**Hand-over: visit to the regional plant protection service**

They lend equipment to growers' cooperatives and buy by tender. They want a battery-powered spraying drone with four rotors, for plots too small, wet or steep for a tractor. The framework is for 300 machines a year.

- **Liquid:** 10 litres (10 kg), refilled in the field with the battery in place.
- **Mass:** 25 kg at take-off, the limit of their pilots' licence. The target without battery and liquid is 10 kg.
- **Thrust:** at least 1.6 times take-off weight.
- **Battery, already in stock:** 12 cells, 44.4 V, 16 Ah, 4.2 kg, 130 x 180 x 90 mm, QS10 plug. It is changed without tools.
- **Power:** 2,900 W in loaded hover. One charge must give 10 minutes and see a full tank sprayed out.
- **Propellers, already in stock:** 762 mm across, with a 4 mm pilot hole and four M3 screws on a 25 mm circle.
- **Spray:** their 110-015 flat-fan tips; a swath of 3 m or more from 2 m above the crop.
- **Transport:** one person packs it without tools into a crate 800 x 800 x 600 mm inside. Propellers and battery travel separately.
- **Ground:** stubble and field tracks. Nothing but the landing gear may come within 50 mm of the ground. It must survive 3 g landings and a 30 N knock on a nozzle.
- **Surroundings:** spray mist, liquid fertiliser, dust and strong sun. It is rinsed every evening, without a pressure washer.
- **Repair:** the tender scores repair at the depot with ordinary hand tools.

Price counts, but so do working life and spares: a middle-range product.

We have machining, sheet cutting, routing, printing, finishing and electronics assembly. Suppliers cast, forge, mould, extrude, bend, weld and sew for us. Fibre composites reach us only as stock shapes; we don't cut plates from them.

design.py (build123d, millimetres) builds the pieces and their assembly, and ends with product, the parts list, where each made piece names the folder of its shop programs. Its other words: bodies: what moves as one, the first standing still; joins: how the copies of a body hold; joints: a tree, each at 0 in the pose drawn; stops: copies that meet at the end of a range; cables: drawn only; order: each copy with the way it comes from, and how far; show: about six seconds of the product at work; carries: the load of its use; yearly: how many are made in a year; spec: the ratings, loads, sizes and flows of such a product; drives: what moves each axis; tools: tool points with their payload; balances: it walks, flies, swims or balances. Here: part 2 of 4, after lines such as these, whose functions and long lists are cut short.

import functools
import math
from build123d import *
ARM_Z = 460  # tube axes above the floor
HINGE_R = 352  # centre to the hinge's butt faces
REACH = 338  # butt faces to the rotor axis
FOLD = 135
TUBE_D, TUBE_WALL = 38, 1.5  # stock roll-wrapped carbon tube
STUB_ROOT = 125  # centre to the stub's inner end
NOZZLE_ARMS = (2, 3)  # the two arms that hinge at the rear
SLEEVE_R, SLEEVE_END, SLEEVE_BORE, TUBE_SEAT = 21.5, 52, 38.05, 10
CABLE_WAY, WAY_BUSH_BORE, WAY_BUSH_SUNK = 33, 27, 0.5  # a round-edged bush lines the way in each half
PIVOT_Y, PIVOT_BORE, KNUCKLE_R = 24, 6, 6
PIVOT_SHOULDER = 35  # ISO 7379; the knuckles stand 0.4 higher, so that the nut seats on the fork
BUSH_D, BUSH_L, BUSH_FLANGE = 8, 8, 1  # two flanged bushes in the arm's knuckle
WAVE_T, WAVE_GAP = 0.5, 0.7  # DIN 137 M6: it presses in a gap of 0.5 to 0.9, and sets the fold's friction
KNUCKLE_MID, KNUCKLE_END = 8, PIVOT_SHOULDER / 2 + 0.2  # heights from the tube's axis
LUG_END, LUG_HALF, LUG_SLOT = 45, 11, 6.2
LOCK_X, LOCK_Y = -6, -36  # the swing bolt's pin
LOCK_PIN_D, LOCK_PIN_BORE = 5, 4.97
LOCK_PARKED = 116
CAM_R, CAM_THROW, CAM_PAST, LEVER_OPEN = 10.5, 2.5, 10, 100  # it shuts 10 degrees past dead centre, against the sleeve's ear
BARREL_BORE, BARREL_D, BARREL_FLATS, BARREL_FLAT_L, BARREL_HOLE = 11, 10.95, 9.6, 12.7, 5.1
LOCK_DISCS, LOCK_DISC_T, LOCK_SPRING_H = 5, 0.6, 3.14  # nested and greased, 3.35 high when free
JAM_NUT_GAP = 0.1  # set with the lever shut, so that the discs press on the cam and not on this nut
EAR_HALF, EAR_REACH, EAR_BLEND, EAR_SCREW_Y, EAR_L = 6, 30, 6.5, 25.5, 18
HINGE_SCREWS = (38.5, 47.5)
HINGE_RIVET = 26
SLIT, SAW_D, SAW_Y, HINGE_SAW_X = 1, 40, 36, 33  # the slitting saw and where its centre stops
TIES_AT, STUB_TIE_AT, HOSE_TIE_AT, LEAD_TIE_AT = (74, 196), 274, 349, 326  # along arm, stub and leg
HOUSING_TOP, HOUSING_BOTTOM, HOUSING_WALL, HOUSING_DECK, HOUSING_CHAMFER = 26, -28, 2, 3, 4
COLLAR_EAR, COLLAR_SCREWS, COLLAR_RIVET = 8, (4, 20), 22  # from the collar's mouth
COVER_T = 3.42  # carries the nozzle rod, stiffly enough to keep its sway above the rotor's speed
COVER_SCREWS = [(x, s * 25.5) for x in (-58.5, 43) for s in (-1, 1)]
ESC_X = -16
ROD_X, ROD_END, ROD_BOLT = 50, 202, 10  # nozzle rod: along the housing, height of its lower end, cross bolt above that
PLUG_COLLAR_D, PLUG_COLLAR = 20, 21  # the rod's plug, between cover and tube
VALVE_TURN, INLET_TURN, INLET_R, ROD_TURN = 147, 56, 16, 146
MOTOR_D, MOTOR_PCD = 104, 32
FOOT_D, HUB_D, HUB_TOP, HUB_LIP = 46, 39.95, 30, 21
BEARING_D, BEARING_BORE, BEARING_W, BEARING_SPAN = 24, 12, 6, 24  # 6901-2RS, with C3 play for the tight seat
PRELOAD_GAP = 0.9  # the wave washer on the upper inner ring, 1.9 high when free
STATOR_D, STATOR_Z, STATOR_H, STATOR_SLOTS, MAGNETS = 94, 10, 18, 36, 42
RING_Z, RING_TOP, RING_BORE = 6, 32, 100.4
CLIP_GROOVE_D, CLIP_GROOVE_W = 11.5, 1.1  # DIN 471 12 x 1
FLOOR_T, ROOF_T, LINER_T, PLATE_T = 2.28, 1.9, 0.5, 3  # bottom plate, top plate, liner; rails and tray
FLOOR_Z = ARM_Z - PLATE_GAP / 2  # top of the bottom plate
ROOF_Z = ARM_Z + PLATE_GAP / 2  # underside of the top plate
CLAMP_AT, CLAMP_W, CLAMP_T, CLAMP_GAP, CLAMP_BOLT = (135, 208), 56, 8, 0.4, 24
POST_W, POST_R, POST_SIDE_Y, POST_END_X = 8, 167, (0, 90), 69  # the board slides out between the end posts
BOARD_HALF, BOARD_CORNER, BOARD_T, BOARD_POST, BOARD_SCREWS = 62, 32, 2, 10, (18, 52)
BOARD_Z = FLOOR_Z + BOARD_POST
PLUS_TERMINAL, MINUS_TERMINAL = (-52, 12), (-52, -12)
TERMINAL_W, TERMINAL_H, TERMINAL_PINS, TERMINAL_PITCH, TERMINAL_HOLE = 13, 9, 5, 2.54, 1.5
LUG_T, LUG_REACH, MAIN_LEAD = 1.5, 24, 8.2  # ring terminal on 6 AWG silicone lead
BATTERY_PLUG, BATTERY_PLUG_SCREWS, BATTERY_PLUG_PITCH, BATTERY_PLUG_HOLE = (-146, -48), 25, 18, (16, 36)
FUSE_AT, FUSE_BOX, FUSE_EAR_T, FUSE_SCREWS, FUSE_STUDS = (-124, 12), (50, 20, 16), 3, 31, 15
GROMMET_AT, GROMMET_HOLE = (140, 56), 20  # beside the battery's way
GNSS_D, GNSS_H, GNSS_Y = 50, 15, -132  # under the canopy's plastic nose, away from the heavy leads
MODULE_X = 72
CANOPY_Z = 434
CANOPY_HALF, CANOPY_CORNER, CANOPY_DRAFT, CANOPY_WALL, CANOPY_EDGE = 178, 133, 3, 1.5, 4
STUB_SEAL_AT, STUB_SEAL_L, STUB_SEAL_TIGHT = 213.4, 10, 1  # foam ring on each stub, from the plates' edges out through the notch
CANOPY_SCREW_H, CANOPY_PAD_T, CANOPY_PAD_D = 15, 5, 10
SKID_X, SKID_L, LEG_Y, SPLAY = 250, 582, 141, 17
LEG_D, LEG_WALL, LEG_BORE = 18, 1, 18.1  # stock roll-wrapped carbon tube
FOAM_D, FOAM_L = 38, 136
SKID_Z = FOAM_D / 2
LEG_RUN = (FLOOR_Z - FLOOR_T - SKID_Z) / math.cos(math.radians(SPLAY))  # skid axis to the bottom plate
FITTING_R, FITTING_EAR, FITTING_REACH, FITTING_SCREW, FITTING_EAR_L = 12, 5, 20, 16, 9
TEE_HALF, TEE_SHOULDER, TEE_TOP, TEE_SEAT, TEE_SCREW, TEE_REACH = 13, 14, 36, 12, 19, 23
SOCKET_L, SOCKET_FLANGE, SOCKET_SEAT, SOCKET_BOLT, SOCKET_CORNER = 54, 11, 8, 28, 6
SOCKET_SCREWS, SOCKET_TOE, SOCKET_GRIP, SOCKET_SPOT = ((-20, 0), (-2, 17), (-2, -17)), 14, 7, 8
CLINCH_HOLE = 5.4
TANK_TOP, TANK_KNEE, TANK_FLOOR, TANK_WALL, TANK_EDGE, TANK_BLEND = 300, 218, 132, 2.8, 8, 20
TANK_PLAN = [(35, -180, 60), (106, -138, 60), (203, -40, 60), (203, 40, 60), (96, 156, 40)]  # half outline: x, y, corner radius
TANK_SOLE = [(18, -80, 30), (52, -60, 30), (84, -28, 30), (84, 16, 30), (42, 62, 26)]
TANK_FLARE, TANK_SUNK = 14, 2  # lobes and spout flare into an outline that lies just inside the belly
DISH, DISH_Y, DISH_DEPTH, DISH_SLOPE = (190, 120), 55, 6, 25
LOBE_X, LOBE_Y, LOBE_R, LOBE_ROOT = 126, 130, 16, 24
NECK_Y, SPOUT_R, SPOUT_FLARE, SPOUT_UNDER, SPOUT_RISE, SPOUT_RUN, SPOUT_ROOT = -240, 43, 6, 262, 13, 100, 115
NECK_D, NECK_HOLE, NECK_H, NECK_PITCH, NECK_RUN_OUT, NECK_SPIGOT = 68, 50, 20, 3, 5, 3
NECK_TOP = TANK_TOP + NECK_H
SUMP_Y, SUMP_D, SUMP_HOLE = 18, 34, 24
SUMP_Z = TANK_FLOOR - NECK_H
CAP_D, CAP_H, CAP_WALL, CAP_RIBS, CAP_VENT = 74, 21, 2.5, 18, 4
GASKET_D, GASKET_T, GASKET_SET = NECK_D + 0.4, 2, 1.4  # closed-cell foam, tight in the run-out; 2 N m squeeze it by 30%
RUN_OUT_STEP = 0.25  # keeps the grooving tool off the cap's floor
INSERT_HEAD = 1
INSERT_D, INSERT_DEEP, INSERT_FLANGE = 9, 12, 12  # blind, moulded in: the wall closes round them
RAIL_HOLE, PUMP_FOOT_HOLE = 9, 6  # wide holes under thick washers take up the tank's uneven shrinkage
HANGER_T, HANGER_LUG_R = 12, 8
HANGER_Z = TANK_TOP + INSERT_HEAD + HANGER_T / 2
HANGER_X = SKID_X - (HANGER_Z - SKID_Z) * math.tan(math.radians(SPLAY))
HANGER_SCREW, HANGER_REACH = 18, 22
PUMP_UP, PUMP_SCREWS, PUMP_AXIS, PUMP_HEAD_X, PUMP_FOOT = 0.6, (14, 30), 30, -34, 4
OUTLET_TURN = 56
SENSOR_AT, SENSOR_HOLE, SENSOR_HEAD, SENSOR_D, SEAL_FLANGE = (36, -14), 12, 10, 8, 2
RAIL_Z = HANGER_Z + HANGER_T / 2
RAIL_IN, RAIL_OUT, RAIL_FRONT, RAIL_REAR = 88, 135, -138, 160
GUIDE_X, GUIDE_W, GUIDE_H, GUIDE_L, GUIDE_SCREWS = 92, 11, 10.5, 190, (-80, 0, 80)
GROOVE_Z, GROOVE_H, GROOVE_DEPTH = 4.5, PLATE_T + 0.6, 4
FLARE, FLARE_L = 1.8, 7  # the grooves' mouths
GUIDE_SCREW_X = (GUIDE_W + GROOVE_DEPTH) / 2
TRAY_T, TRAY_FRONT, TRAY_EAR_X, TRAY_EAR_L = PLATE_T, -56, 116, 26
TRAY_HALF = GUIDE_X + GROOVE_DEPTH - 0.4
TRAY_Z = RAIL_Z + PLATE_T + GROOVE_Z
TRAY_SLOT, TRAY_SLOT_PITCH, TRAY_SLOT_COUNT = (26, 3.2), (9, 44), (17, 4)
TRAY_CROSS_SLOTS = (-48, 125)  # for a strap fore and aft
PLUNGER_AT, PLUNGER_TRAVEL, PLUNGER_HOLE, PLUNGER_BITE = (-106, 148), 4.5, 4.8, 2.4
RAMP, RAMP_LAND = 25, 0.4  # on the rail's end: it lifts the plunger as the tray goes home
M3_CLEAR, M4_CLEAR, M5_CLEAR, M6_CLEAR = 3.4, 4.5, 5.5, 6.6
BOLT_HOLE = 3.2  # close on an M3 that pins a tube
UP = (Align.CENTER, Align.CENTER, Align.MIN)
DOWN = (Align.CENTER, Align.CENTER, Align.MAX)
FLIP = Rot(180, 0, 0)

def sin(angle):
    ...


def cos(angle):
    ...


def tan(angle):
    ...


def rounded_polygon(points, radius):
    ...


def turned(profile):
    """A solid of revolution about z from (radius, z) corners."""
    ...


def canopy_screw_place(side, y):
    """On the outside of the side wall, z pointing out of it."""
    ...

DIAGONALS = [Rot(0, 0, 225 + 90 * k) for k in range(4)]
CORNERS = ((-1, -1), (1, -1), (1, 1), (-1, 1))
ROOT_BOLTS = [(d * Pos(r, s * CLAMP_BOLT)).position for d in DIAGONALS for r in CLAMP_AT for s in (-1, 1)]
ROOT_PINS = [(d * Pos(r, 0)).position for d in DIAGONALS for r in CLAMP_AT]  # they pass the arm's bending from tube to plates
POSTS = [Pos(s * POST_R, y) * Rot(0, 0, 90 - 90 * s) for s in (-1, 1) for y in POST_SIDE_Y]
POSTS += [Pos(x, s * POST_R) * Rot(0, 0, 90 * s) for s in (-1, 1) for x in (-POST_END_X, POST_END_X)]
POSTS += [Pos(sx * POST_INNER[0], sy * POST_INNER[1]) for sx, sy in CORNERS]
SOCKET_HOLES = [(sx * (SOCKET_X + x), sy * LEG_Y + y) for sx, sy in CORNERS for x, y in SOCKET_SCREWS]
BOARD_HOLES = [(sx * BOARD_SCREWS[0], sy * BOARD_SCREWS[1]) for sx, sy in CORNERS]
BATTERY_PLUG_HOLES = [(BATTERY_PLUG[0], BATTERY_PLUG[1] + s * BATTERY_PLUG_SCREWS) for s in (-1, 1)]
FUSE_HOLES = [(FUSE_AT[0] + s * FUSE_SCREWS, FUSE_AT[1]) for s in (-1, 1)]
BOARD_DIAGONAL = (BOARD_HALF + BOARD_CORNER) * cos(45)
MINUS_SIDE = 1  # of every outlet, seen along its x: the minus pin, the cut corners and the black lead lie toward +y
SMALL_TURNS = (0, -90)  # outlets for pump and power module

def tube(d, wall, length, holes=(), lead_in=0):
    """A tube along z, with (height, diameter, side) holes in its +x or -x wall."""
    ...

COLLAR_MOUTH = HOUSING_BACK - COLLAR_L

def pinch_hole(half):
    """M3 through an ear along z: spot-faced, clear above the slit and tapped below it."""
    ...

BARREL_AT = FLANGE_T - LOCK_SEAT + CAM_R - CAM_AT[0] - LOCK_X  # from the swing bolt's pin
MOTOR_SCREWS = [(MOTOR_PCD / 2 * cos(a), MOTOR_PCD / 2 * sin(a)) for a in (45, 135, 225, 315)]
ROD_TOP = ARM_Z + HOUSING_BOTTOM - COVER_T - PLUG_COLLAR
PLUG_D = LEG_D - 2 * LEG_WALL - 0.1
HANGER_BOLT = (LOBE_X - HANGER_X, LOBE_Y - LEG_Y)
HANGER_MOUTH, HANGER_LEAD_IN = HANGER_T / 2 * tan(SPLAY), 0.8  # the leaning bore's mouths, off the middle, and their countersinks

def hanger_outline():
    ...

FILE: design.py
@functools.cache
def make_tank_clamp_right():
    """Level, on the leaning leg: the lug reaches in over the tank's lobe. The legs' splay sets its height, since they fit the tank's bolts only there."""
    outline, pinch = hanger_outline(), pinch_hole(FITTING_EAR)
    with BuildPart() as clamp:
        extrude(outline, amount=HANGER_T / 2, both=True)
        with Locations(Rot(0, -SPLAY, 0)):
            Cylinder(LEG_BORE / 2, 4 * HANGER_T, mode=Mode.SUBTRACT)
        with Locations(*[way * Pos(side * HANGER_MOUTH, 0, HANGER_T / 2) for way, side in ((Pos(), -1), (FLIP, 1))]):
            Cone(LEG_BORE / 2 - HANGER_LEAD_IN, LEG_BORE / 2 + HANGER_LEAD_IN, 2 * HANGER_LEAD_IN, align=DOWN, mode=Mode.SUBTRACT)
        with Locations(HANGER_BOLT):
            Hole(M5_CLEAR / 2)
        Box(2 * HANGER_REACH, SLIT, 2 * HANGER_T, align=(Align.MIN, Align.CENTER, Align.CENTER), mode=Mode.SUBTRACT)
        with Locations(Pos(HANGER_SCREW, 0, 0) * Rot(-90, 0, 0)):
            add(pinch, mode=Mode.SUBTRACT)
    return clamp.part


@functools.cache
def make_tank_clamp_left():
    right = make_tank_clamp_right()
    with BuildPart() as clamp:
        mirror(right, about=Plane.XZ)
    return clamp.part


# ================================================================ tank
def tank_outline(corners, inset):
    both = corners + [(-x, y, r) for x, y, r in reversed(corners)]
    with BuildSketch() as outline:
        Polygon(*[(x, y) for x, y, r in both], align=None)
        for x, y, r in both:
            fillet(outline.vertices().sort_by_distance((x, y, 0))[0], r)
        if inset:
            offset(amount=-inset)
    return outline.sketch


def blended(limbs, root, inset):
    """Limbs that flare into a root, as one smooth outline."""
    with BuildSketch() as outline:
        add([root, limbs])
        offset(amount=TANK_FLARE)
        offset(amount=-TANK_FLARE - inset)
    return outline.sketch


def tank_lobes():
    with BuildSketch() as lobes:
        for sx, sy in CORNERS:
            SlotCenterPoint((sx * (LOBE_X - LOBE_ROOT), sy * (LOBE_Y - LOBE_ROOT)), (sx * LOBE_X, sy * LOBE_Y), 2 * LOBE_R)
    return lobes.sketch


def tank_spout():
    x, y = SPOUT_R * cos(SPOUT_FLARE), NECK_Y - SPOUT_R * sin(SPOUT_FLARE)
    root = (x + SPOUT_RUN * tan(SPOUT_FLARE), y + SPOUT_RUN)
    with BuildSketch() as spout:
        with BuildLine():
            ThreePointArc((-x, y), (0, NECK_Y - SPOUT_R), (x, y))
            Polyline((x, y), root, (-root[0], root[1]), (-x, y))
        make_face()
    return spout.sketch


@functools.cache
def tank_body(inset):
    """The tank as a solid, inset from its outside: belly, four corner lobes and spout."""
    top, knee, edge = TANK_TOP - inset, TANK_KNEE + inset / 2, TANK_EDGE - inset
    plan, sole, core = tank_outline(TANK_PLAN, inset), tank_outline(TANK_SOLE, inset / 3), tank_outline(TANK_PLAN, TANK_SUNK)
    with BuildSketch() as brow:
        add(core)
        with Locations((0, -SPOUT_ROOT)):
            Rectangle(180, 100, align=(Align.CENTER, Align.MAX), mode=Mode.INTERSECT)
        offset(amount=-TANK_FLARE)
        offset(amount=TANK_FLARE)
    lobe_plan, spout_plan = blended(tank_lobes(), core, inset), blended(tank_spout(), brow.sketch, inset)
    with BuildPart() as belly:
        loft([Pos(0, 0, TANK_FLOOR + inset) * sole, Pos(0, 0, knee) * plan, Pos(0, 0, top) * plan], ruled=True)
        fillet(belly.faces().sort_by(Axis.Z)[0].edges(), TANK_BLEND - inset)
        fillet(belly.edges().filter_by_position(Axis.Z, knee - 0.1, knee + 0.1), TANK_BLEND - inset)
        fillet(belly.faces().sort_by(Axis.Z)[-1].edges(), edge)
    with BuildPart() as lobes:
        extrude(Pos(0, 0, top) * lobe_plan, amount=top - TANK_KNEE - inset, dir=(0, 0, -1))
        fillet(lobes.faces().filter_by(Plane.XY).edges(), edge)
    with BuildPart() as spout:
        extrude(Pos(0, 0, top) * spout_plan, amount=100, dir=(0, 0, -1))
        split(bisect_by=Plane((0, NECK_Y, SPOUT_UNDER), z_dir=(0, sin(SPOUT_RISE), cos(SPOUT_RISE))).offset(inset))
        fillet(spout.faces().filter_by(lambda f: abs(f.normal_at().Z) > 0.5).edges(), edge)
    with BuildPart() as body:
        add([belly.part, lobes.part, spout.part])
        with BuildSketch(Plane.XY.offset(top)):  # a dished panel stiffens the top under the battery
            with Locations((0, DISH_Y)):
                RectangleRounded(*[size + 2 * inset * tan(DISH_SLOPE / 2) for size in DISH], 30)
        extrude(amount=-DISH_DEPTH, taper=90 - DISH_SLOPE, mode=Mode.SUBTRACT)
    return body.part


# the flat rear slope that carries the pump: x runs up the slope, z out of the tank
SLOPE_FOOT, SLOPE_HEAD = Vector(0, TANK_SOLE[-1][1], TANK_FLOOR), Vector(0, TANK_PLAN[-1][1], TANK_KNEE)
SLOPE = (SLOPE_HEAD - SLOPE_FOOT).normalized()
PUMP_FACE = Plane(SLOPE_FOOT + (SLOPE_HEAD - SLOPE_FOOT) * PUMP_UP, x_dir=SLOPE, z_dir=(0, SLOPE.Z, -SLOPE.Y)).location
PUMP_HOLES = [(sx * PUMP_SCREWS[0], sy * PUMP_SCREWS[1]) for sx, sy in CORNERS]
LOBES = [(sx * LOBE_X, sy * LOBE_Y) for sx, sy in CORNERS]
NECK, SUMP, SENSOR = Pos(0, NECK_Y, TANK_TOP), Pos(0, SUMP_Y, TANK_FLOOR) * FLIP, Pos(*SENSOR_AT, TANK_FLOOR) * FLIP  # z points out of the tank
TANK_OPENINGS = [(NECK, NECK_HOLE), (SUMP, SUMP_HOLE), (SENSOR, SENSOR_HOLE)]
TANK_INSERTS, PUMP_INSERTS = [Pos(x, y, TANK_TOP) for x, y in LOBES], [PUMP_FACE * Pos(x, y) for x, y in PUMP_HOLES]


def insert_boss(wall):
    """The room that an insert takes, and the wall that closes round it."""
    with BuildPart() as boss:
        with Locations((0, 0, -wall / 2)):
            Cylinder(INSERT_D / 2 + wall, INSERT_DEEP + wall / 2, align=DOWN)
        fillet(boss.faces().sort_by(Axis.Z)[0].edges(), 1 + wall)
    return boss.part


@functools.cache
def make_tank():
    outside, inside, boss, pocket = tank_body(0), tank_body(TANK_WALL), insert_boss(TANK_WALL), insert_boss(0)
    with BuildPart() as tank:
        add(outside)
        add(inside, mode=Mode.SUBTRACT)
        with Locations(*TANK_INSERTS, *PUMP_INSERTS):
            add(boss)
            add(pocket, mode=Mode.SUBTRACT)
        for place, d in TANK_OPENINGS:
            with Locations(place):
                Cylinder(d / 2, 3 * TANK_WALL, mode=Mode.SUBTRACT)
    return tank.part


def neck_profile(d, hole):
    """A threaded neck, spin-welded on the tank's wall at z = 0; a spigot centres it in its hole."""
    bore, spigot, waist = hole / 2 - NECK_SPIGOT, hole / 2 - 0.05, d / 2 - 0.7 * NECK_PITCH
    return [(bore, NECK_H), (d / 2 - 2, NECK_H), (d / 2, NECK_H - 2), (d / 2, NECK_RUN_OUT), (waist, NECK_RUN_OUT), (waist, 0),
            (spigot, 0), (spigot, 0.5 - TANK_WALL), (spigot - 0.5, -TANK_WALL), (bore, -TANK_WALL)]


@functools.cache
def make_filler_neck():
    return turned(neck_profile(NECK_D, NECK_HOLE))  # a piece of its own, for its thread


@functools.cache
def make_outlet_neck():
    return turned(neck_profile(SUMP_D, SUMP_HOLE))


@functools.cache
def make_tank_cap():
    """The mouth is at z = 0."""
    with BuildPart() as cap:
        with BuildSketch():
            Circle(CAP_D / 2)
        extrude(amount=CAP_H, taper=1)
        fillet(cap.faces().sort_by(Axis.Z)[-1].edges(), 2)
        with BuildSketch():  # grip ribs
            with PolarLocations(CAP_D / 2 - 1, CAP_RIBS):
                Rectangle(4, 2.4)
        extrude(amount=CAP_H - 3, taper=1)
        Cylinder(NECK_D / 2, CAP_H - CAP_WALL - RUN_OUT_STEP, align=UP, mode=Mode.SUBTRACT)  # thread
        Cylinder(NECK_D / 2 - 1.9, CAP_H - CAP_WALL, align=UP, mode=Mode.SUBTRACT)
        Hole(CAP_VENT / 2)
    return cap.part


@functools.cache
def make_cap_gasket():
    return tube(GASKET_D, (GASKET_D - NECK_HOLE) / 2, GASKET_T)


# ================================================================ battery tray
GUIDE_Y = TRAY_FRONT + GUIDE_L / 2
RAIL_SCREWS = [(GUIDE_X + GUIDE_SCREW_X, GUIDE_Y + y) for y in GUIDE_SCREWS]


@functools.cache
def make_rail():
    """Drawn for the -x side, where the plunger is; turned over, it serves the other. Both are set to the tray's play before the tank's bolts get their 2 N m."""
    outline = rounded_polygon([(-RAIL_IN, RAIL_FRONT), (-RAIL_IN, RAIL_REAR), (-TRAY_EAR_X, RAIL_REAR), (-RAIL_OUT, -RAIL_FRONT), (-RAIL_OUT, RAIL_FRONT)], 5)
    with BuildPart() as rail:
        with BuildSketch():
            add(outline)
            with Locations((-104, -74)):
                Circle(9, mode=Mode.SUBTRACT)
            with Locations((-104, -102)):
                Circle(4, mode=Mode.SUBTRACT)
            with Locations(*[(-122, y) for y in (-88, -30, 30, 88)]):
                SlotOverall(36, 6, rotation=90, mode=Mode.SUBTRACT)
        extrude(amount=PLATE_T)
        split(bisect_by=Plane((0, RAIL_REAR, RAMP_LAND), z_dir=(0, sin(RAMP), cos(RAMP))), keep=Keep.BOTTOM)
        with Locations((-LOBE_X, -LOBE_Y), (-LOBE_X, LOBE_Y)):
            Hole(RAIL_HOLE / 2)
        with Locations(*[(-x, y) for x, y in RAIL_SCREWS]):
            Hole(M3_CLEAR / 2)
        with Locations(PLUNGER_AT):
            Hole(PLUNGER_HOLE / 2)
    return rail.part


GUIDE_SECTION = [(0, 0), (GUIDE_W, 0), (GUIDE_W, GUIDE_H), (0, GUIDE_H), (0, GROOVE_Z + GROOVE_H), (GROOVE_DEPTH, GROOVE_Z + GROOVE_H), (GROOVE_DEPTH, GROOVE_Z), (0, GROOVE_Z)]


@functools.cache
def make_tray_guide():
    with BuildPart() as guide:
        with BuildSketch(Plane.XZ):
            Polygon(*GUIDE_SECTION, align=None)
        extrude(amount=GUIDE_L / 2, both=True)
        with BuildSketch(Plane.YZ):  # flared mouths
            with Locations(*[Pos(s * GUIDE_L / 2, GROOVE_Z + GROOVE_H / 2) * Rot(0, 0, 90 - 90 * s) for s in (-1, 1)]):
                Polygon((0, -GROOVE_H / 2 - FLARE), (0, GROOVE_H / 2 + FLARE), (-FLARE_L, GROOVE_H / 2), (-FLARE_L, -GROOVE_H / 2), align=None)
        extrude(amount=GROOVE_DEPTH, mode=Mode.SUBTRACT)
        with Locations(*[(GUIDE_SCREW_X, y) for y in GUIDE_SCREWS]):
            Hole(3 / 2)  # M3
    return guide.part


TRAY_STOP = TRAY_FRONT + GUIDE_L  # the ears meet the guides' ends


@functools.cache
def make_battery_tray():
    rear = TRAY_STOP + TRAY_EAR_L
    grip = rounded_polygon([(-18, rear - 14), (18, rear - 14), (18, rear + 2), (0, rear + 9), (-18, rear + 2)], 4)
    with BuildPart() as tray:
        with BuildSketch() as plan:
            with Locations((0, TRAY_FRONT)):
                Rectangle(2 * TRAY_HALF, GUIDE_L, align=(Align.CENTER, Align.MIN))
            with Locations((0, TRAY_STOP)):
                Rectangle(2 * TRAY_EAR_X, TRAY_EAR_L, align=(Align.CENTER, Align.MIN))
            fillet(plan.vertices().filter_by(lambda v: abs(v.X) > TRAY_HALF + 1 or v.Y < 0), 5)
            with Locations((-TRAY_HALF - 1, TRAY_STOP - 2), (TRAY_HALF + 1, TRAY_STOP - 2)):
                SlotOverall(6, 4, mode=Mode.SUBTRACT)  # relief, so that the ear seats
            with Locations((0, rear - 14)):
                Circle(30)
            add(grip, mode=Mode.SUBTRACT)
            with Locations((0, GUIDE_Y)):
                with GridLocations(*TRAY_SLOT_PITCH, *TRAY_SLOT_COUNT):  # for the battery's straps
                    SlotOverall(*TRAY_SLOT, rotation=90, mode=Mode.SUBTRACT)
            with Locations(*[(0, y) for y in TRAY_CROSS_SLOTS]):
                SlotOverall(*TRAY_SLOT, mode=Mode.SUBTRACT)
        extrude(amount=TRAY_T)
        with Locations(PLUNGER_AT):
            Hole(6.1 / 2)
    return tray.part


# ================================================================ standard parts
CAP_HEAD = {3: (5.5, 2.5), 4: (7, 3), 5: (8.5, 4)}  # ISO 4762: head, key
BUTTON_HEAD = {3: (5.7, 1.65, 2), 4: (7.6, 2.2, 2.5), 5: (9.5, 2.75, 3), 6: (10.5, 3.3, 4)}  # ISO 7380: head, height, key
LOCKNUT = {3: (5.5, 2.4, 4), 5: (8, 4.7, 6.2)}  # ISO 10511: flats, hexagon, height
WASHER_T = {4: 1.6, 5: 2}  # DIN 7349


def screw(d, length, head, top, key):
    blank = turned([(0, -length), (0.38 * d, -length), (d / 2, 0.12 * d - length), (d / 2, 0), *head, (0, top)])
    with BuildPart() as piece:
        add(blank)
        with BuildSketch(Plane.XY.offset(top)):
            RegularPolygon(key / 2, 6, major_radius=False)
        extrude(amount=-0.55 * top, mode=Mode.SUBTRACT)
    return piece.part


@functools.cache
def cap_screw(d, length):
    head, key = CAP_HEAD[d]
    return screw(d, length, [(head / 2, 0), (head / 2, 0.9 * d), (0.45 * head, d)], d, key)


@functools.cache
def button_screw(d, length):
    head, top, key = BUTTON_HEAD[d]
    return screw(d, length, [(head / 2, 0), (head / 2, 0.15 * top), (0.42 * head, 0.55 * top), (0.22 * head, top)], top, key)


@functools.cache
def hex_nut(d, flats, high, top=0):
    with BuildPart() as nut:
        with BuildSketch():
            RegularPolygon(flats / 2, 6, major_radius=False)
        extrude(amount=high)
        if top:
            Cylinder(0.46 * flats, top, align=UP)
        Hole(d / 2)
    return nut.part


@functools.cache
def make_board_standoff():
    flats = 5.5
    with BuildPart() as standoff:
        Cylinder(0.59 * flats, BOARD_POST, align=UP)
        chamfer(standoff.edges().filter_by(GeomType.CIRCLE), 0.08 * flats)
        with BuildSketch():
            RegularPolygon(flats / 2, 6, major_radius=False, rotation=30)
        extrude(amount=BOARD_POST, mode=Mode.INTERSECT)
        Hole(3 / 2)  # M3
    return standoff.part


def locknut(d):
    return hex_nut(d, *LOCKNUT[d])


@functools.cache
def thick_washer(d):
    with BuildPart() as washer:
        Cylinder(3 * d / 2, WASHER_T[d], align=UP)
        Hole((d + 0.3) / 2)
    return washer.part


@functools.cache
def make_pivot_washer():
    """DIN 137, drawn flat."""
    return tube(12, (12 - 6.4) / 2, WAVE_T)


@functools.cache
def make_pivot_bush():
    """The flange's underside is at z = 0."""
    r, bore, end = BUSH_D / 2 + 0.015, PIVOT_BORE / 2 + 0.005, BUSH_FLANGE - BUSH_L
    return turned([(bore, end), (r - 0.2, end), (r, end + 0.6), (r, 0), (6, 0), (6, BUSH_FLANGE), (bore + 0.5, BUSH_FLANGE), (bore, BUSH_FLANGE - 0.5)])


@functools.cache
def make_clinch_nut():
    return turned([(2, -0.9), (CLINCH_HOLE / 2, -0.9), (CLINCH_HOLE / 2, 0), (3.95, 0), (3.95, 2), (2, 2)])


def waved_circle(d, wave):
    return Edge.make_spline([(d / 2 * cos(a), d / 2 * sin(a), wave + wave * cos(3 * a)) for a in range(0, 360, 10)], periodic=True)


@functools.cache
def make_preload_washer():
    thick = 0.2
    with BuildPart() as washer:
        sheet = Face.make_surface_from_curves(*[waved_circle(d, (PRELOAD_GAP - thick) / 2) for d in (12.8, 15.6)])
        extrude(sheet, amount=thick, dir=(0, 0, 1))
    return washer.part


PIVOT_THREAD = 9.5


@functools.cache
def make_pivot_bolt():
    """ISO 7379 with a 6 f9 shoulder."""
    r = (PIVOT_BORE - 0.03) / 2
    blank = screw(5, PIVOT_SHOULDER + PIVOT_THREAD, [(5, 0), (5, 4), (4.5, 4.5)], 4.5, 3)
    with BuildPart() as bolt:
        add(blank)
        Cylinder(r, PIVOT_SHOULDER, align=DOWN)
    return bolt.part


@functools.cache
def make_lock_pin():
    r, length = LOCK_PIN_D / 2, 2 * LUG_HALF
    return turned([(0, 0), (r - 0.5, 0), (r, 0.5), (r, length - 0.5), (r - 0.5, length), (0, length)])


LOCK_BOLT_L, LOCK_THREAD_L, JAM_NUT_H = 45, 36, 2.5


@functools.cache
def make_swing_bolt():
    """DIN 444 M5: the eye turns about z, the shank lies along x."""
    with BuildPart() as bolt:
        Cylinder(6, 6)
        with Locations(Rot(0, 90, 0)):
            Cylinder(5 / 2, LOCK_BOLT_L, align=UP)
        Hole(LOCK_PIN_D / 2 + 0.03)
    return bolt.part


@functools.cache
def make_lock_nut():
    """DIN 6926 M5: flanged, with a nylon insert."""
    nut = hex_nut(5, 8, 4.7, 7.1)
    with BuildPart() as flanged:
        add(nut)
        Cylinder(11.8 / 2, 1.2, align=UP)
        Hole(5 / 2)
    return flanged.part


@functools.cache
def make_lock_spring():
    """The nested discs as they are set: their inner edge stands on z = 0."""
    cone = LOCK_SPRING_H - LOCK_DISCS * LOCK_DISC_T
    return turned([(2.6, 0), (6, cone), (6, LOCK_SPRING_H), (2.6, LOCK_SPRING_H - cone)])


@functools.cache
def make_rivet():
    back = TUBE_D / 2 - TUBE_WALL - SLEEVE_R - 0.2
    return turned([(0, 0.4), (1, 0.4), (1, 1.3), (2.2, 1.05), (3.35, 0.45), (3.35, 0), (1.6, 0), (1.6, back), (2.3, back - 1.2), (1.7, back - 3.2), (0, back - 3.2)])


@functools.cache
def make_circlip():
    inner = CLIP_GROOVE_D / 2
    with BuildPart() as ring:
        with BuildSketch():
            with Locations((0, 0.36)):
                Circle(inner + 1.44)
            with Locations((-3.35, -0.6 * inner), (3.35, -0.6 * inner)):
                Rectangle(3.4, inner + 3.3, align=(Align.CENTER, Align.MAX))
            Circle(inner + 3.3, mode=Mode.INTERSECT)
            Circle(inner, mode=Mode.SUBTRACT)
            Rectangle(3.3, 2 * inner + 3.3, align=(Align.CENTER, Align.MAX), mode=Mode.SUBTRACT)
            with Locations((-3.35, -6.5), (3.35, -6.5)):
                Circle(1.7 / 2, mode=Mode.SUBTRACT)
        extrude(amount=1)
    return ring.part


@functools.cache
def make_bearing_inner():
    r, w = BEARING_BORE / 2, BEARING_W
    return turned([(r, 0), (7.9, 0), (7.9, w / 2 - 1), (7.4, w / 2), (7.9, w / 2 + 1), (7.9, w), (r, w)])


@functools.cache
def make_bearing_outer():
    """With its seals, and its balls as one ridge in the inner ring's raceway."""
    r, w = BEARING_D / 2, BEARING_W
    return turned([(7.95, 0.3), (10.2, 0.3), (10.2, 0), (r - 0.3, 0), (r, 0.3), (r, w - 0.3), (r - 0.3, w), (10.2, w), (10.2, w - 0.3), (7.95, w - 0.3),
                   (7.95, w / 2 + 1), (7.45, w / 2), (7.95, w / 2 - 1)])


INSERT_THREAD = (INSERT_HEAD, 1.5 - INSERT_DEEP)


@functools.cache
def moulded_insert(d):
    """Blind and flanged; the knurl and the grooves that key it in the plastic are left off."""
    shank = insert_boss(0)
    with BuildPart() as insert:
        add(shank)
        Cylinder(INSERT_FLANGE / 2, INSERT_HEAD, align=UP)
        with Locations((0, 0, INSERT_THREAD[1])):
            Cylinder(d / 2, INSERT_DEEP, align=UP, mode=Mode.SUBTRACT)
    return insert.part


LOOM_D = 10  # an arm's three leads in their braided sleeve


@functools.cache
def make_stub_bush():
    """Shuts the stub's inner end and grips the loom."""
    r, bore = TUBE_D / 2 - TUBE_WALL + 0.2, LOOM_D / 2
    return turned([(bore, -1.5), (TUBE_D / 2, -1.5), (TUBE_D / 2, 0), (r, 0), (r, 4), (r - 0.8, 5), (r - 2, 5), (r - 2, 0), (bore + 2, 0), (bore + 2, 5), (bore, 5)])


@functools.cache
def make_way_bush():
    length = TUBE_SEAT - WAY_BUSH_SUNK
    with BuildPart() as bush:
        Cylinder(CABLE_WAY / 2 + 0.04, length, align=UP)
        Hole(WAY_BUSH_BORE / 2)
        fillet(bush.edges().filter_by(GeomType.CIRCLE).group_by(SortBy.RADIUS)[0], 2.5)
    return bush.part


@functools.cache
def make_vent_valve():
    """Shut against slosh; lets air in as the pump draws, and out when the sun warms the tank. The flange lies on the cap."""
    r = CAP_VENT / 2 + 0.15
    return turned([(1, 0.8), (3.5, 0.8), (3.5, 0), (r, 0), (r, -CAP_WALL), (r + 0.4, -CAP_WALL), (1.8, -CAP_WALL - 2), (0.8, -10), (0.3, -10), (1, -CAP_WALL - 2)])


@functools.cache
def make_sensor_seal():
    """The probe squeezes its wall from 2.5 to 2."""
    r, bore = SENSOR_HOLE / 2, SENSOR_D / 2 - 0.5
    return turned([(bore, SEAL_FLANGE), (r + 3, SEAL_FLANGE), (r + 3, 0), (r, 0), (r, -TANK_WALL), (r + 0.7, -TANK_WALL), (r - 0.4, -TANK_WALL - 3), (bore, -TANK_WALL - 3)])


@functools.cache
def make_main_fuse():
    """The holder with its cover on; the leads' lugs stand on the fuse's two studs."""
    with BuildPart() as holder:
        with BuildSketch():
            SlotCenterToCenter(2 * FUSE_SCREWS, 11)
        extrude(amount=FUSE_EAR_T)
        with BuildSketch():
            RectangleRounded(*FUSE_BOX[:2], 3)
        extrude(amount=FUSE_BOX[2])
        with Locations((-FUSE_SCREWS, 0), (FUSE_SCREWS, 0)):
            Hole(M3_CLEAR / 2)
    return holder.part


@functools.cache
def make_grommet():
    return turned([(6, 2), (12.5, 2), (12.5, 0), (10, 0), (10, -FLOOR_T), (10.8, -FLOOR_T), (9.5, -FLOOR_T - 3), (6, -FLOOR_T - 3)])


HOSE_D = 8
HOSE_Z, LEG_HOSE_Z = -(TUBE_D + HOSE_D) / 2, -(LEG_D + HOSE_D) / 2


@functools.cache
def cable_tie(tube_d):
    """Round a tube and the hose or leads beneath it; the tube's axis is x."""
    r, small, under = tube_d / 2, HOSE_D / 2 + 0.1, -(tube_d + HOSE_D) / 2
    lean = math.degrees(math.asin((r - small) / -under))
    big, low = (r * cos(lean), -r * sin(lean)), (small * cos(lean), under - small * sin(lean))
    with BuildSketch() as bundle:
        with BuildLine():
            ThreePointArc(big, (0, r), (-big[0], big[1]))
            Line((-big[0], big[1]), (-low[0], low[1]))
            ThreePointArc((-low[0], low[1]), (0, under - small), low)
            Line(low, big)
        make_face()
    with BuildPart() as tie:
        with BuildSketch(Plane.YZ):
            offset(bundle.sketch, amount=1.2)
            add(bundle.sketch, mode=Mode.SUBTRACT)
        extrude(amount=3.6 / 2, both=True)
        with Locations((0, 0, under - small - 0.5)):
            Box(6.2, 6.4, 5, align=DOWN)
    return tie.part


# ================================================================ bought units inside
TOOTH_ROOT, TOOTH_TIP, TOOTH_W = 33, 45.6, 2.8


@functools.cache
def make_stator_core():
    with BuildPart() as core:
        with BuildSketch(Plane.XY.offset(STATOR_Z)):
            Circle(STATOR_D / 2)
            Circle(TOOTH_TIP, mode=Mode.SUBTRACT)
            with PolarLocations(STATOR_D / 2, STATOR_SLOTS, start_angle=180 / STATOR_SLOTS):
                Rectangle(6, 1.6, mode=Mode.SUBTRACT)
            with PolarLocations(TOOTH_ROOT - 1, STATOR_SLOTS):
                Rectangle(TOOTH_TIP - TOOTH_ROOT + 1.5, TOOTH_W, align=(Align.MIN, Align.CENTER))
            Circle(TOOTH_ROOT)
            with PolarLocations(26.2, 6):
                SlotOverall(17, 6, rotation=90, mode=Mode.SUBTRACT)
            Circle((HUB_D + 0.05) / 2, mode=Mode.SUBTRACT)
        extrude(amount=STATOR_H)
    return core.part


COIL_END = 2.5


@functools.cache
def make_stator_winding():
    with BuildPart() as coil:
        with BuildSketch(Plane.YZ.offset(TOOTH_ROOT + 0.6)):
            with Locations((0, STATOR_Z + STATOR_H / 2)):
                Rectangle(5.6, STATOR_H + 2 * COIL_END)
                Rectangle(TOOTH_W, STATOR_H, mode=Mode.SUBTRACT)
        extrude(amount=TOOTH_TIP - TOOTH_ROOT - 1.2)
    with BuildPart() as winding:
        with PolarLocations(0, STATOR_SLOTS):
            add(coil.part)
        with BuildSketch(Plane.XY.offset(STATOR_Z - COIL_END - 0.5)):  # the coils' connections
            Circle(TOOTH_ROOT + 7)
            Circle(TOOTH_ROOT + 2, mode=Mode.SUBTRACT)
        extrude(amount=1.5)
    return winding.part


@functools.cache
def make_magnet_ring():
    with BuildPart() as ring:
        with BuildSketch(Plane.XY.offset(RING_Z)):
            Circle(MOTOR_D / 2)
            Circle(RING_BORE / 2, mode=Mode.SUBTRACT)
        extrude(amount=RING_TOP - RING_Z)
        with BuildSketch(Plane.XY.offset(STATOR_Z)):
            with PolarLocations(STATOR_D / 2 + 0.5, MAGNETS):
                Rectangle(3.2, 5.6, align=(Align.MIN, Align.CENTER))
        extrude(amount=STATOR_H)
    return ring.part


@functools.cache
def module_case(size):
    with BuildPart() as case:
        with BuildSketch():
            RectangleRounded(*size[:2], 3)
        extrude(amount=size[2])
        chamfer(case.faces().sort_by(Axis.Z)[-1].edges(), 1)
    return case.part


PLUG_SIZES = {"XT90": (21, 10), "XT30": (10.2, 5.2)}  # width, height
SOCKET_BACK, PLUG_END, PLUG_GRIP = 11, 18, 0.04


def keyed(width, high):
    """The plug's section, with the two cut corners that key it, on the minus side."""
    with BuildSketch() as section:
        Rectangle(width, high)
        chamfer(section.vertices().filter_by(lambda v: v.X * MINUS_SIDE > 0), high / 3)
    return section.sketch


@functools.cache
def power_socket(kind):
    """Lies on the board with its nose over the edge, which is at x = 0."""
    width, high = PLUG_SIZES[kind]
    face = Plane.YZ.shift_origin((0, 0, high / 2))
    body, nose = keyed(width, high), keyed(width - 2, high - 2)
    with BuildPart() as socket:
        extrude(face * body, amount=SOCKET_BACK, dir=(-1, 0, 0))
        extrude(face * nose, amount=7, dir=(1, 0, 0))
    return socket.part


@functools.cache
def power_plug(kind):
    width, high = PLUG_SIZES[kind]
    face = Plane.YZ.shift_origin((0, 0, high / 2))
    body, nose = keyed(width, high), keyed(width - 2 - PLUG_GRIP, high - 2 - PLUG_GRIP)
    with BuildPart() as plug:
        extrude(face * body, amount=PLUG_END, dir=(1, 0, 0))
        extrude(face * nose, amount=7.5, dir=(1, 0, 0), mode=Mode.SUBTRACT)
    return plug.part


BATTERY_PLUG_FLANGE, BATTERY_PLUG_DROP, BATTERY_PLUG_HOOD = 6, 28, 13

@functools.cache
def make_battery_plug():
    """The flange seals under the plate; the potted hood over the solder cups rises through it. The plus pin lies toward +y."""
    section = keyed(34, 16)
    with BuildPart() as plug:
        with BuildSketch():
            SlotCenterToCenter(2 * BATTERY_PLUG_SCREWS, 20, rotation=90)
        extrude(amount=-BATTERY_PLUG_FLANGE)
        extrude(Rot(0, 0, -90 * MINUS_SIDE) * section, amount=BATTERY_PLUG_DROP, dir=(0, 0, -1))
        with BuildSketch(Plane.XY.offset(-BATTERY_PLUG_DROP)):
            offset(Rot(0, 0, -90 * MINUS_SIDE) * section, amount=-1.2)
        extrude(amount=16, dir=(0, 0, 1), mode=Mode.SUBTRACT)
        with BuildSketch():
            RectangleRounded(*[size - 1 for size in BATTERY_PLUG_HOLE], 2)
        extrude(amount=BATTERY_PLUG_HOOD)
        with Locations(*[(0, s * BATTERY_PLUG_PITCH / 2, 3 - BATTERY_PLUG_DROP) for s in (-1, 1)]):
            Cylinder(4, 14, align=UP)
        with Locations((0, -BATTERY_PLUG_SCREWS), (0, BATTERY_PLUG_SCREWS)):
            Hole(3 / 2)  # M3 inserts
    return plug.part


@functools.cache
def make_board_terminal():
    """Its pins are left off."""
    with BuildPart() as terminal:
        Box(TERMINAL_W, TERMINAL_W, TERMINAL_H, align=UP)
        with Locations((0, 0, TERMINAL_H)):
            Cylinder(6 / 2, TERMINAL_H - 1, align=DOWN, mode=Mode.SUBTRACT)  # M6
    return terminal.part


@functools.cache
def make_lead_lug():
    """The lead comes in from -x."""
    with BuildPart() as lug:
        with BuildSketch():
            Circle(TERMINAL_W / 2)
            Rectangle(LUG_REACH - 10, 8, align=(Align.MAX, Align.CENTER))
            Circle(6.4 / 2, mode=Mode.SUBTRACT)
        extrude(amount=LUG_T)
        with Locations(Pos(-LUG_REACH, 0, LUG_T) * Rot(0, 90, 0)):
            Cylinder(MAIN_LEAD / 2 + 0.6, LUG_REACH - 10, align=UP)
    return lug.part


@functools.cache
def make_satellite_receiver():
    with BuildPart() as puck:
        Cylinder(GNSS_D / 2, GNSS_H, align=UP)
        fillet(puck.faces().sort_by(Axis.Z)[-1].edges(), 5)
    return puck.part


PORT_Y, PORT_D = 42, 12


@functools.cache
def make_pump_body():
    """x runs up the tank's slope; the inlet is toward +y."""
    axis = Pos(0, 0, PUMP_AXIS) * Rot(0, 90, 0)
    with BuildPart() as pump:
        with BuildSketch(Plane.XY.offset(INSERT_HEAD)):
            RectangleRounded(2 * PUMP_SCREWS[0] + 12, 2 * PUMP_SCREWS[1] + 12, 6)
        extrude(amount=PUMP_FOOT)
        with Locations(*PUMP_HOLES):
            Hole(PUMP_FOOT_HOLE / 2)
        with Locations((0, 0, INSERT_HEAD)):
            Box(32, 30, PUMP_AXIS, align=UP)
        with Locations(axis * Pos(0, 0, -20)):
            Cylinder(23, 62, align=UP)
        with BuildSketch(Plane.YZ.offset(-20)):
            with Locations((0, PUMP_AXIS)):
                RectangleRounded(54, 48, 8)
        extrude(amount=-30)
        with Locations(axis * Pos(0, 0, -50)):
            Cylinder(15, 5, align=DOWN)  # cover of the bypass valve
            with GridLocations(36, 42, 2, 2):
                Cylinder(3, 2, align=DOWN)
        with Locations(Pos(PUMP_HEAD_X, 0, PUMP_AXIS) * Rot(90, 0, 0)):
            Cylinder(10, 2 * PORT_Y)
            Cylinder(PORT_D / 2, 2 * PORT_Y, mode=Mode.SUBTRACT)
        with Locations(axis):
            with Locations((0, 0, -26)):
                Cylinder(15.5, 60, align=UP, mode=Mode.SUBTRACT)
            with Locations((0, 0, -27.5)):
                Cylinder(3.03, 70, align=UP, mode=Mode.SUBTRACT)
    return pump.part


@functools.cache
def make_pump_rotor():
    """Shaft, magnet drum and the eccentric that works the diaphragm; its axis is z."""
    shaft = turned([(0, -27.4), (3, -27.4), (3, -8), (15, -8), (15, 30), (3, 30), (3, 41.5), (0, 41.5)])
    with BuildPart() as rotor:
        add(shaft)
        with Locations((1.5, 0, -20)):
            Cylinder(9, 8)
    return rotor.part


@functools.cache
def make_level_sensor():
    """The head lies on its seal; the probe reaches into the tank along -z, with a barb behind the seal."""
    r, barb = SENSOR_D / 2, -TANK_WALL - 3
    return turned([(0, -24), (2, -24), (3, -22), (3, barb - 4), (r + 0.3, barb), (r, barb), (r, SEAL_FLANGE), (10, SEAL_FLANGE), (10, SENSOR_HEAD - 2), (8, SENSOR_HEAD), (0, SENSOR_HEAD)])


METER_L = 44


@functools.cache
def make_flow_meter():
    """Its stem plugs into the pump's inlet; the hose comes in at +z."""
    return turned([(4, -12), (PORT_D / 2, -12), (PORT_D / 2, 0), (9, 0), (9, 6), (15, 8), (15, 26), (10, 28), (10, METER_L), (6, METER_L), (6, METER_L - 14), (4, METER_L - 14)])


FORK_AT, FORK_SPREAD, FORK_L = 14, 8, 28


@functools.cache
def make_hose_fork():
    """Its stem plugs into the pump's outlet along -z; two 8 mm hoses leave along +x."""
    with BuildPart() as fork:
        Cylinder(PORT_D / 2, 12, align=DOWN)
        Cylinder(8, FORK_AT + 8, align=UP)
        with BuildSketch(Plane.YZ):
            with Locations((0, FORK_AT)):
                SlotCenterToCenter(2 * FORK_SPREAD, 14)
        extrude(amount=FORK_L)
        with Locations((0, 0, FORK_AT + 3)):
            Cylinder(4, 40, align=DOWN, mode=Mode.SUBTRACT)
        with Locations(*[Pos(3, s * FORK_SPREAD, FORK_AT) * Rot(0, 90, 0) for s in (-1, 1)]):
            Cylinder(HOSE_D / 2, FORK_L, align=UP, mode=Mode.SUBTRACT)
        with Locations(Pos(4, 0, FORK_AT) * Rot(90, 0, 0)):
            Cylinder(2.5, 2 * FORK_SPREAD, mode=Mode.SUBTRACT)
    return fork.part


OUTLET_DROP, OUTLET_REACH, OUTLET_THREAD = 36, 26, 10
STRAINER_H, STRAINER_SLOTS = 54, 8  # it stands 31 above the tank's floor, with 430 mm2 of slots there


@functools.cache
def make_tank_outlet():
    """Screws onto the sump, with a strainer inside and a push-in elbow below."""
    r = SUMP_D / 2
    cap = turned([(0, -OUTLET_DROP - 13), (5, -OUTLET_DROP - 11), (10, -OUTLET_DROP - 3), (10, -5), (r + 3, -4), (r + 3, OUTLET_THREAD), (r, OUTLET_THREAD), (r, 0),
                  (8, 0), (8, STRAINER_H), (0, STRAINER_H)])
    with BuildPart() as outlet:
        add(cap)
        with Locations(Pos(0, 0, -OUTLET_DROP + 4) * Rot(0, 90, 0)):
            Cylinder(9, OUTLET_REACH, align=UP)
            Cylinder(PORT_D / 2, OUTLET_REACH, align=UP, mode=Mode.SUBTRACT)
        with Locations((0, 0, -OUTLET_DROP)):
            Cylinder(6.5, OUTLET_DROP + STRAINER_H - 2, align=UP, mode=Mode.SUBTRACT)
        with Locations((0, 0, 5)):
            with PolarLocations(7, STRAINER_SLOTS):
                Box(4, 2, STRAINER_H - 9, align=UP, mode=Mode.SUBTRACT)
    return outlet.part


NOZZLE_BODY_L, INLET_TOP = 30, 8


@functools.cache
def make_nozzle_body():
    """Hangs from z = 0: spigot for the rod, hose inlet and anti-drip valve."""
    stem = turned([(0, 16), (PLUG_D / 2, 16), (PLUG_D / 2, 0), (10, 0), (10, 6 - NOZZLE_BODY_L), (13, 4 - NOZZLE_BODY_L), (13, -NOZZLE_BODY_L), (9, -NOZZLE_BODY_L),
                   (9, -NOZZLE_BODY_L - 10), (3, -NOZZLE_BODY_L - 10), (3, -10), (0, -10)])
    valve = turned([(0, 0), (8, 0), (8, 14), (13, 15), (13, 28), (11, 30), (0, 30)])
    with BuildPart() as body:
        with Locations(Pos(0, 0, -15) * Rot(0, 0, VALVE_TURN) * Rot(0, 72, 0)):
            add(valve)
        with Locations(Rot(0, 0, INLET_TURN)):
            with Locations((INLET_R, 0, INLET_TOP)):
                Cylinder(6.5, INLET_TOP + 20, align=DOWN)
            with Locations((INLET_R / 2, 0, -14)):
                Box(INLET_R, 9, 10)
        add(stem)
        with Locations((0, 0, -11)):
            Cylinder(3, NOZZLE_BODY_L, align=DOWN, mode=Mode.SUBTRACT)
        with Locations(Rot(0, 0, INLET_TURN)):
            with Locations((INLET_R, 0, -17)):
                Cylinder(HOSE_D / 2, 30, align=UP, mode=Mode.SUBTRACT)
            with Locations(Pos(0, 0, -14) * Rot(0, 90, 0)):
                Cylinder(2, INLET_R, align=UP, mode=Mode.SUBTRACT)
        with Locations(Pos(0, 0, ROD_BOLT) * Rot(0, 0, ROD_TURN) * Rot(0, 90, 0)):
            Cylinder(BOLT_HOLE / 2, 2 * LEG_D, mode=Mode.SUBTRACT)
    return body.part


@functools.cache
def make_nozzle_cap():
    """Cap with its flat-fan tip, from z = 0 down. The tip can be turned until the cap clamps it; its fan spreads along x."""
    cap = turned([(9, 0), (14.5, 0), (14.5, -13), (11, -15), (10, -24), (7, -26), (0.8, -26), (0.8, -16), (3, -14), (3, -10), (9, -10)])
    with BuildPart() as piece:
        add(cap)
        with PolarLocations(14.5, 8):
            Box(3, 4, 12, align=DOWN)
        with Locations((0, 0, -26)):
            Box(16, 1.6, 3, mode=Mode.SUBTRACT)  # the slot that spreads the fan
    return piece.part


@functools.cache
def make_plunger_body():
    with BuildPart() as body:
        with BuildSketch():
            RegularPolygon(5, 6, major_radius=False)
        extrude(amount=14)
        Cylinder(6 / 2, TRAY_T + 4, align=DOWN)
        Hole(4.06 / 2)
    return body.part


@functools.cache
def make_plunger_pin():
    with BuildPart() as pin:
        with Locations((0, 0, 14)):
            Cylinder(4 / 2, 14 + TRAY_T + GROOVE_Z + PLUNGER_BITE, align=DOWN)
            chamfer(pin.faces().sort_by(Axis.Z)[0].edges(), 0.4)
            Cylinder(3.5, 6, align=UP)
        with Locations(Pos(0, 0, 27) * Rot(90, 0, 0)):
            Torus(10, 1)
    return pin.part


# ================================================================ where every copy stands
ALONG_X = Rot(0, -90, 0) * FLIP  # lays a tube along x, with its holes up
STUBS = [d * Pos(0, 0, ARM_Z) for d in DIAGONALS]
HINGES = [s * Pos(HINGE_R, 0) for s in STUBS]
ARMS = [h * Pos(0, PIVOT_Y) * Rot(0, 0, FOLD) * Pos(0, -PIVOT_Y) for h in HINGES]
HOUSINGS = [a * Pos(REACH, 0) for a in ARMS]
MOTORS = [h * Pos(0, 0, HOUSING_TOP) for h in HOUSINGS]
COVERS = [h * Pos(0, 0, HOUSING_BOTTOM - COVER_T) for h in HOUSINGS]
LOCKS = [h * Pos(LOCK_X, LOCK_Y) * Rot(0, 0, -LOCK_PARKED) for h in HINGES]
LEVERS = [lock * Pos(BARREL_AT, 0) for lock in LOCKS]
ON_BOLT = Rot(0, 90, 0)
RODS = [COVERS[k] * Pos(ROD_X, 0) for k in NOZZLE_ARMS]
NOZZLES = [r * Pos(0, 0, ROD_END - ROD_TOP - PLUG_COLLAR) for r in RODS]
NOZZLE_BOLTS = [n * Pos(0, 0, ROD_BOLT) * Rot(0, 0, ROD_TURN) * Rot(0, 90, 0) for n in NOZZLES]
FAN_TURNS = [-DIAGONALS[k].orientation.Z for k in NOZZLE_ARMS]  # with the arms open, both fans lie across the line of flight
LEGS = [Pos(sx * SKID_X, sy * LEG_Y, SKID_Z) * Rot(0, 0, 90 - 90 * sx) * Rot(0, -SPLAY, 0) for sx, sy in CORNERS]
SOCKETS = [leg * Pos(0, 0, LEG_RUN) for leg in LEGS]
HANGERS = [Pos(sx * HANGER_X, sy * LEG_Y, HANGER_Z) * Rot(0, 0, 90 - 90 * sx) for sx, sy in CORNERS]
HANGER_HAND = [sx * sy for sx, sy in CORNERS]
BOARD_TOP = Pos(0, 0, BOARD_Z + BOARD_T)
ARM_OUTLETS = [BOARD_TOP * d * Pos(BOARD_DIAGONAL, 0) for d in DIAGONALS]
SMALL_OUTLETS = [BOARD_TOP * Rot(0, 0, turn) * Pos(BOARD_HALF, 0) for turn in SMALL_TURNS]
TERMINALS = [BOARD_TOP * Pos(*at) for at in (PLUS_TERMINAL, MINUS_TERMINAL)]
LUGS = [t * Pos(0, 0, TERMINAL_H) for t in TERMINALS]
PUMP_PORTS = [PUMP_FACE * Pos(PUMP_HEAD_X, s * PORT_Y, PUMP_AXIS) * Rot(-90 * s, 0, 0) for s in (1, -1)]  # inlet, outlet
OUTLET = Pos(0, SUMP_Y, SUMP_Z) * Rot(0, 0, OUTLET_TURN)
PLUNGER = Pos(*PLUNGER_AT, TRAY_Z + TRAY_T)
CANOPY_SCREWS = [Pos(0, 0, CANOPY_Z) * canopy_screw_place(side, y) for side in (-1, 1) for y in POST_SIDE_Y]
OVER_ROOF, UNDER_FLOOR = ROOF_Z + ROOF_T, FLOOR_Z - FLOOR_T
PLATE_FACES = ((Pos(0, 0, UNDER_FLOOR), FLIP), (Pos(0, 0, OVER_ROOF), Pos()))
CAP = Pos(0, NECK_Y, NECK_TOP + GASKET_SET + CAP_WALL - CAP_H)
HOSE_TIES = [LEGS[k] * Pos(0, 0, HOSE_TIE_AT) * Rot(0, 0, 90 * CORNERS[k][0]) * Rot(0, -90, 0) for k in NOZZLE_ARMS]
LEAD_TIE = LEGS[2] * Pos(0, 0, LEAD_TIE_AT) * Rot(0, 0, 150) * Rot(0, -90, 0)
COLLAR_EARS = Pos(FITTING_SCREW, 0, -FITTING_EAR_L / 2) * Rot(90, 0, 0) * Pos(0, 0, FITTING_EAR)

AT = {
    "Bottom plate": [Pos(0, 0, UNDER_FLOOR)],
    "Floor liner": [Pos(0, 0, FLOOR_Z)],
    "Clinch nut": [Pos(x, y, FLOOR_Z) for x, y in SOCKET_HOLES],
    "Top plate": [Pos(0, 0, ROOF_Z)],
    "Root clamp": [s * Pos(r, 0) * way for way in (FLIP, Rot(0, 0, 0)) for s in STUBS for r in CLAMP_AT],
    "Root bolt": [Pos(p.X, p.Y, OVER_ROOF) for p in ROOT_BOLTS],
    "Root nut": [Pos(p.X, p.Y, UNDER_FLOOR) * FLIP for p in ROOT_BOLTS],
    "Root pin": [face * Pos(p.X, p.Y) * way for face, way in PLATE_FACES for p in ROOT_PINS],
    "Post": [Pos(0, 0, FLOOR_Z) * p for p in POSTS],
    "Post screw": [face * p * way for face, way in PLATE_FACES for p in POSTS],
    "Power board": [Pos(0, 0, BOARD_Z)],
    "Board standoff": [Pos(x, y, FLOOR_Z) for x, y in BOARD_HOLES],
    "Standoff screw": [Pos(x, y, UNDER_FLOOR) * FLIP for x, y in BOARD_HOLES],
    "Board screw": [BOARD_TOP * Pos(x, y) for x, y in BOARD_HOLES],
    "Arm socket": ARM_OUTLETS,
    "Arm plug": ARM_OUTLETS,
    "Small socket": SMALL_OUTLETS,
    "Small plug": SMALL_OUTLETS,
    "Board terminal": TERMINALS,
    "Lead lug": LUGS,
    "Terminal screw": [lug * Pos(0, 0, LUG_T) for lug in LUGS],
    "Battery plug": [Pos(*BATTERY_PLUG, UNDER_FLOOR)],
    "Battery plug screw": [Pos(x, y, FLOOR_Z) for x, y in BATTERY_PLUG_HOLES],
    "Main fuse": [Pos(*FUSE_AT, FLOOR_Z)],
    "Fuse screw": [Pos(x, y, FLOOR_Z + FUSE_EAR_T) for x, y in FUSE_HOLES],
    "Fuse nut": [Pos(x, y, UNDER_FLOOR) * FLIP for x, y in FUSE_HOLES],
    "Grommet": [Pos(*GROMMET_AT, FLOOR_Z)],
    "Flight controller": [Pos(0, 0, OVER_ROOF)],
    "Power module": [Pos(-MODULE_X, 0, OVER_ROOF)],
    "Receiver": [Pos(MODULE_X, 0, OVER_ROOF)],
    "Satellite receiver": [Pos(0, GNSS_Y, OVER_ROOF)],
    "Canopy": [Pos(0, 0, CANOPY_Z)],
    "Canopy seal": [Pos(0, 0, CANOPY_Z) * Rot(0, 0, 90 * k) for k in range(4)],
    "Canopy pad": [s * Pos(0, 0, -CANOPY_WALL - CANOPY_PAD_T) for s in CANOPY_SCREWS],
    "Canopy screw": CANOPY_SCREWS,
    "Stub tube": [s * Pos(STUB_ROOT, 0) * ALONG_X for s in STUBS],
    "Stub bush": [s * Pos(STUB_ROOT, 0) * ALONG_X for s in STUBS],
    "Stub seal": [s * Pos(STUB_SEAL_AT, 0) for s in STUBS],
    "Stub hinge": HINGES,
    "Arm hinge": ARMS,
    "Arm tube": [a * Pos(TUBE_SEAT, 0) * ALONG_X for a in ARMS],
    "Stub pinch screw": [h * Pos(-x, -EAR_SCREW_Y, EAR_HALF) for h in HINGES for x in HINGE_SCREWS],
    "Arm pinch screw": [a * Pos(x, -EAR_SCREW_Y, EAR_HALF) for a in ARMS for x in HINGE_SCREWS],
    "Collar screw": [h * Pos(COLLAR_MOUTH + x, -EAR_SCREW_Y, EAR_HALF) for h in HOUSINGS for x in COLLAR_SCREWS],
    "Stub rivet": [h * Pos(-HINGE_RIVET, 0, SLEEVE_R) for h in HINGES],
    "Arm rivet": [a * Pos(x, 0, SLEEVE_R) for a in ARMS for x in (HINGE_RIVET, REACH + COLLAR_MOUTH + COLLAR_RIVET)],
    "Pivot bolt": [h * Pos(0, PIVOT_Y, KNUCKLE_END) for h in HINGES],
    "Pivot nut": [h * Pos(0, PIVOT_Y, -KNUCKLE_END) * FLIP for h in HINGES],
    "Pivot bush": [a * Pos(0, PIVOT_Y) * way * Pos(0, 0, KNUCKLE_MID) for a in ARMS for way in (Pos(), FLIP)],
    "Pivot washer": [h * Pos(0, PIVOT_Y, KNUCKLE_MID + BUSH_FLANGE) for h in HINGES],
    "Stub way bush": [h * Pos(-WAY_BUSH_SUNK, 0) * Rot(0, -90, 0) for h in HINGES],
    "Arm way bush": [a * Pos(WAY_BUSH_SUNK, 0) * Rot(0, 90, 0) for a in ARMS],
    "Lock pin": [h * Pos(LOCK_X, LOCK_Y, -LUG_HALF) for h in HINGES],
    "Swing bolt": LOCKS,
    "Jam nut": [lever * ON_BOLT * Pos(0, 0, -BARREL_FLATS / 2 - JAM_NUT_GAP - JAM_NUT_H) for lever in LEVERS],
    "Lock lever": [lever * Rot(0, 0, -LEVER_OPEN) for lever in LEVERS],
    "Lock barrel": LEVERS,
    "Lock spring": [lever * ON_BOLT * Pos(0, 0, BARREL_FLATS / 2) for lever in LEVERS],
    "Lock nut": [lever * ON_BOLT * Pos(0, 0, BARREL_FLATS / 2 + LOCK_SPRING_H) for lever in LEVERS],
    "Motor housing": HOUSINGS,
    "Housing cover": COVERS,
    "Cover screw": [c * Pos(x, y) * FLIP for c in COVERS for x, y in COVER_SCREWS],
    "Speed controller": [h * Pos(ESC_X, 0, HOUSING_BOTTOM) for h in HOUSINGS],
    "Motor screw": [m * Pos(x, y, -HOUSING_DECK) * FLIP for m in MOTORS for x, y in MOTOR_SCREWS],
    "Motor base": MOTORS,
    "Stator core": MOTORS,
    "Stator winding": MOTORS,
    "Bearing outer ring": [m * Pos(0, 0, z) for m in MOTORS for z in (BEARING_SPAN, 0)],
    "Bearing inner ring": [m * Pos(0, 0, z) for m in MOTORS for z in (BEARING_SPAN, 0)],
    "Preload washer": [m * Pos(0, 0, BEARING_SPAN + BEARING_W) for m in MOTORS],
    "Magnet ring": MOTORS,
    "Motor lid": MOTORS,
    "Motor shaft": MOTORS,
    "Circlip": [m * Pos(0, 0, -1) for m in MOTORS],
    "Rod plug": RODS,
    "Rod screw": [r * Pos(0, 0, COVER_T) for r in RODS],
    "Nozzle rod": [n * Rot(0, 0, ROD_TURN) for n in NOZZLES],
    "Nozzle body": NOZZLES,
    "Nozzle cap": [n * Pos(0, 0, -NOZZLE_BODY_L) * Rot(0, 0, turn) for n, turn in zip(NOZZLES, FAN_TURNS)],
    "Nozzle bolt": [b * FLIP * Pos(0, 0, LEG_D / 2) for b in NOZZLE_BOLTS],
    "Nozzle nut": [b * Pos(0, 0, LEG_D / 2) for b in NOZZLE_BOLTS],
    "Cable tie": [ARMS[k] * Pos(x, 0) for k in NOZZLE_ARMS for x in TIES_AT],
    "Stub tie": [STUBS[k] * Pos(STUB_TIE_AT, 0) for k in NOZZLE_ARMS],
    "Leg tie": [*HOSE_TIES, LEAD_TIE],
    "Leg socket": SOCKETS,
    "Socket screw": [Pos(x, y, UNDER_FLOOR - SOCKET_GRIP) * FLIP for x, y in SOCKET_HOLES],
    "Socket pinch screw": [s * Pos(0, 0, -SOCKET_L) * FLIP * COLLAR_EARS for s in SOCKETS],
    "Leg bolt": [s * Pos(0, -FITTING_R, -SOCKET_BOLT) * Rot(90, 0, 0) for s in SOCKETS],
    "Leg nut": [s * Pos(0, FITTING_R, -SOCKET_BOLT) * Rot(-90, 0, 0) for s in SOCKETS],
    "Leg": [leg * Pos(0, 0, TEE_SEAT) for leg in LEGS],
    "Skid tee": LEGS,
    "Tee leg screw": [leg * Pos(0, 0, TEE_TOP) * COLLAR_EARS for leg in LEGS],
    "Tee skid screw": [leg * Pos(-TEE_SCREW, 0, FITTING_EAR) for leg in LEGS],
    "Skid": [Pos(s * SKID_X, -SKID_L / 2, SKID_Z) * Rot(-90, 0, 0) for s in (-1, 1)],
    "Skid sleeve": [Pos(sx * SKID_X, sy * (SKID_L / 2 - FOAM_L), SKID_Z) * Rot(-90 * sy, 0, 0) for sx, sy in CORNERS],
    "Tank clamp right": HANGERS[0::2],
    "Tank clamp left": HANGERS[1::2],
    "Tank clamp screw": [h * Pos(HANGER_SCREW, hand * FITTING_EAR) * Rot(-90 * hand, 0, 0) for h, hand in zip(HANGERS, HANGER_HAND)],
    "Tank": [Pos()],
    "Filler neck": [NECK],
    "Outlet neck": [SUMP],
    "Tank insert": TANK_INSERTS,
    "Tank washer": [Pos(x, y, RAIL_Z + PLATE_T) for x, y in LOBES],
    "Tank bolt": [Pos(x, y, RAIL_Z + PLATE_T + WASHER_T[5]) for x, y in LOBES],
    "Cap gasket": [CAP * Pos(0, 0, CAP_H - CAP_WALL - GASKET_T)],
    "Tank cap": [CAP],
    "Vent valve": [CAP * Pos(0, 0, CAP_H)],
    "Tank outlet": [OUTLET],
    "Sensor seal": [SENSOR],
    "Level sensor": [SENSOR],
    "Pump insert": PUMP_INSERTS,
    "Pump washer": [PUMP_FACE * Pos(x, y, INSERT_HEAD + PUMP_FOOT) for x, y in PUMP_HOLES],
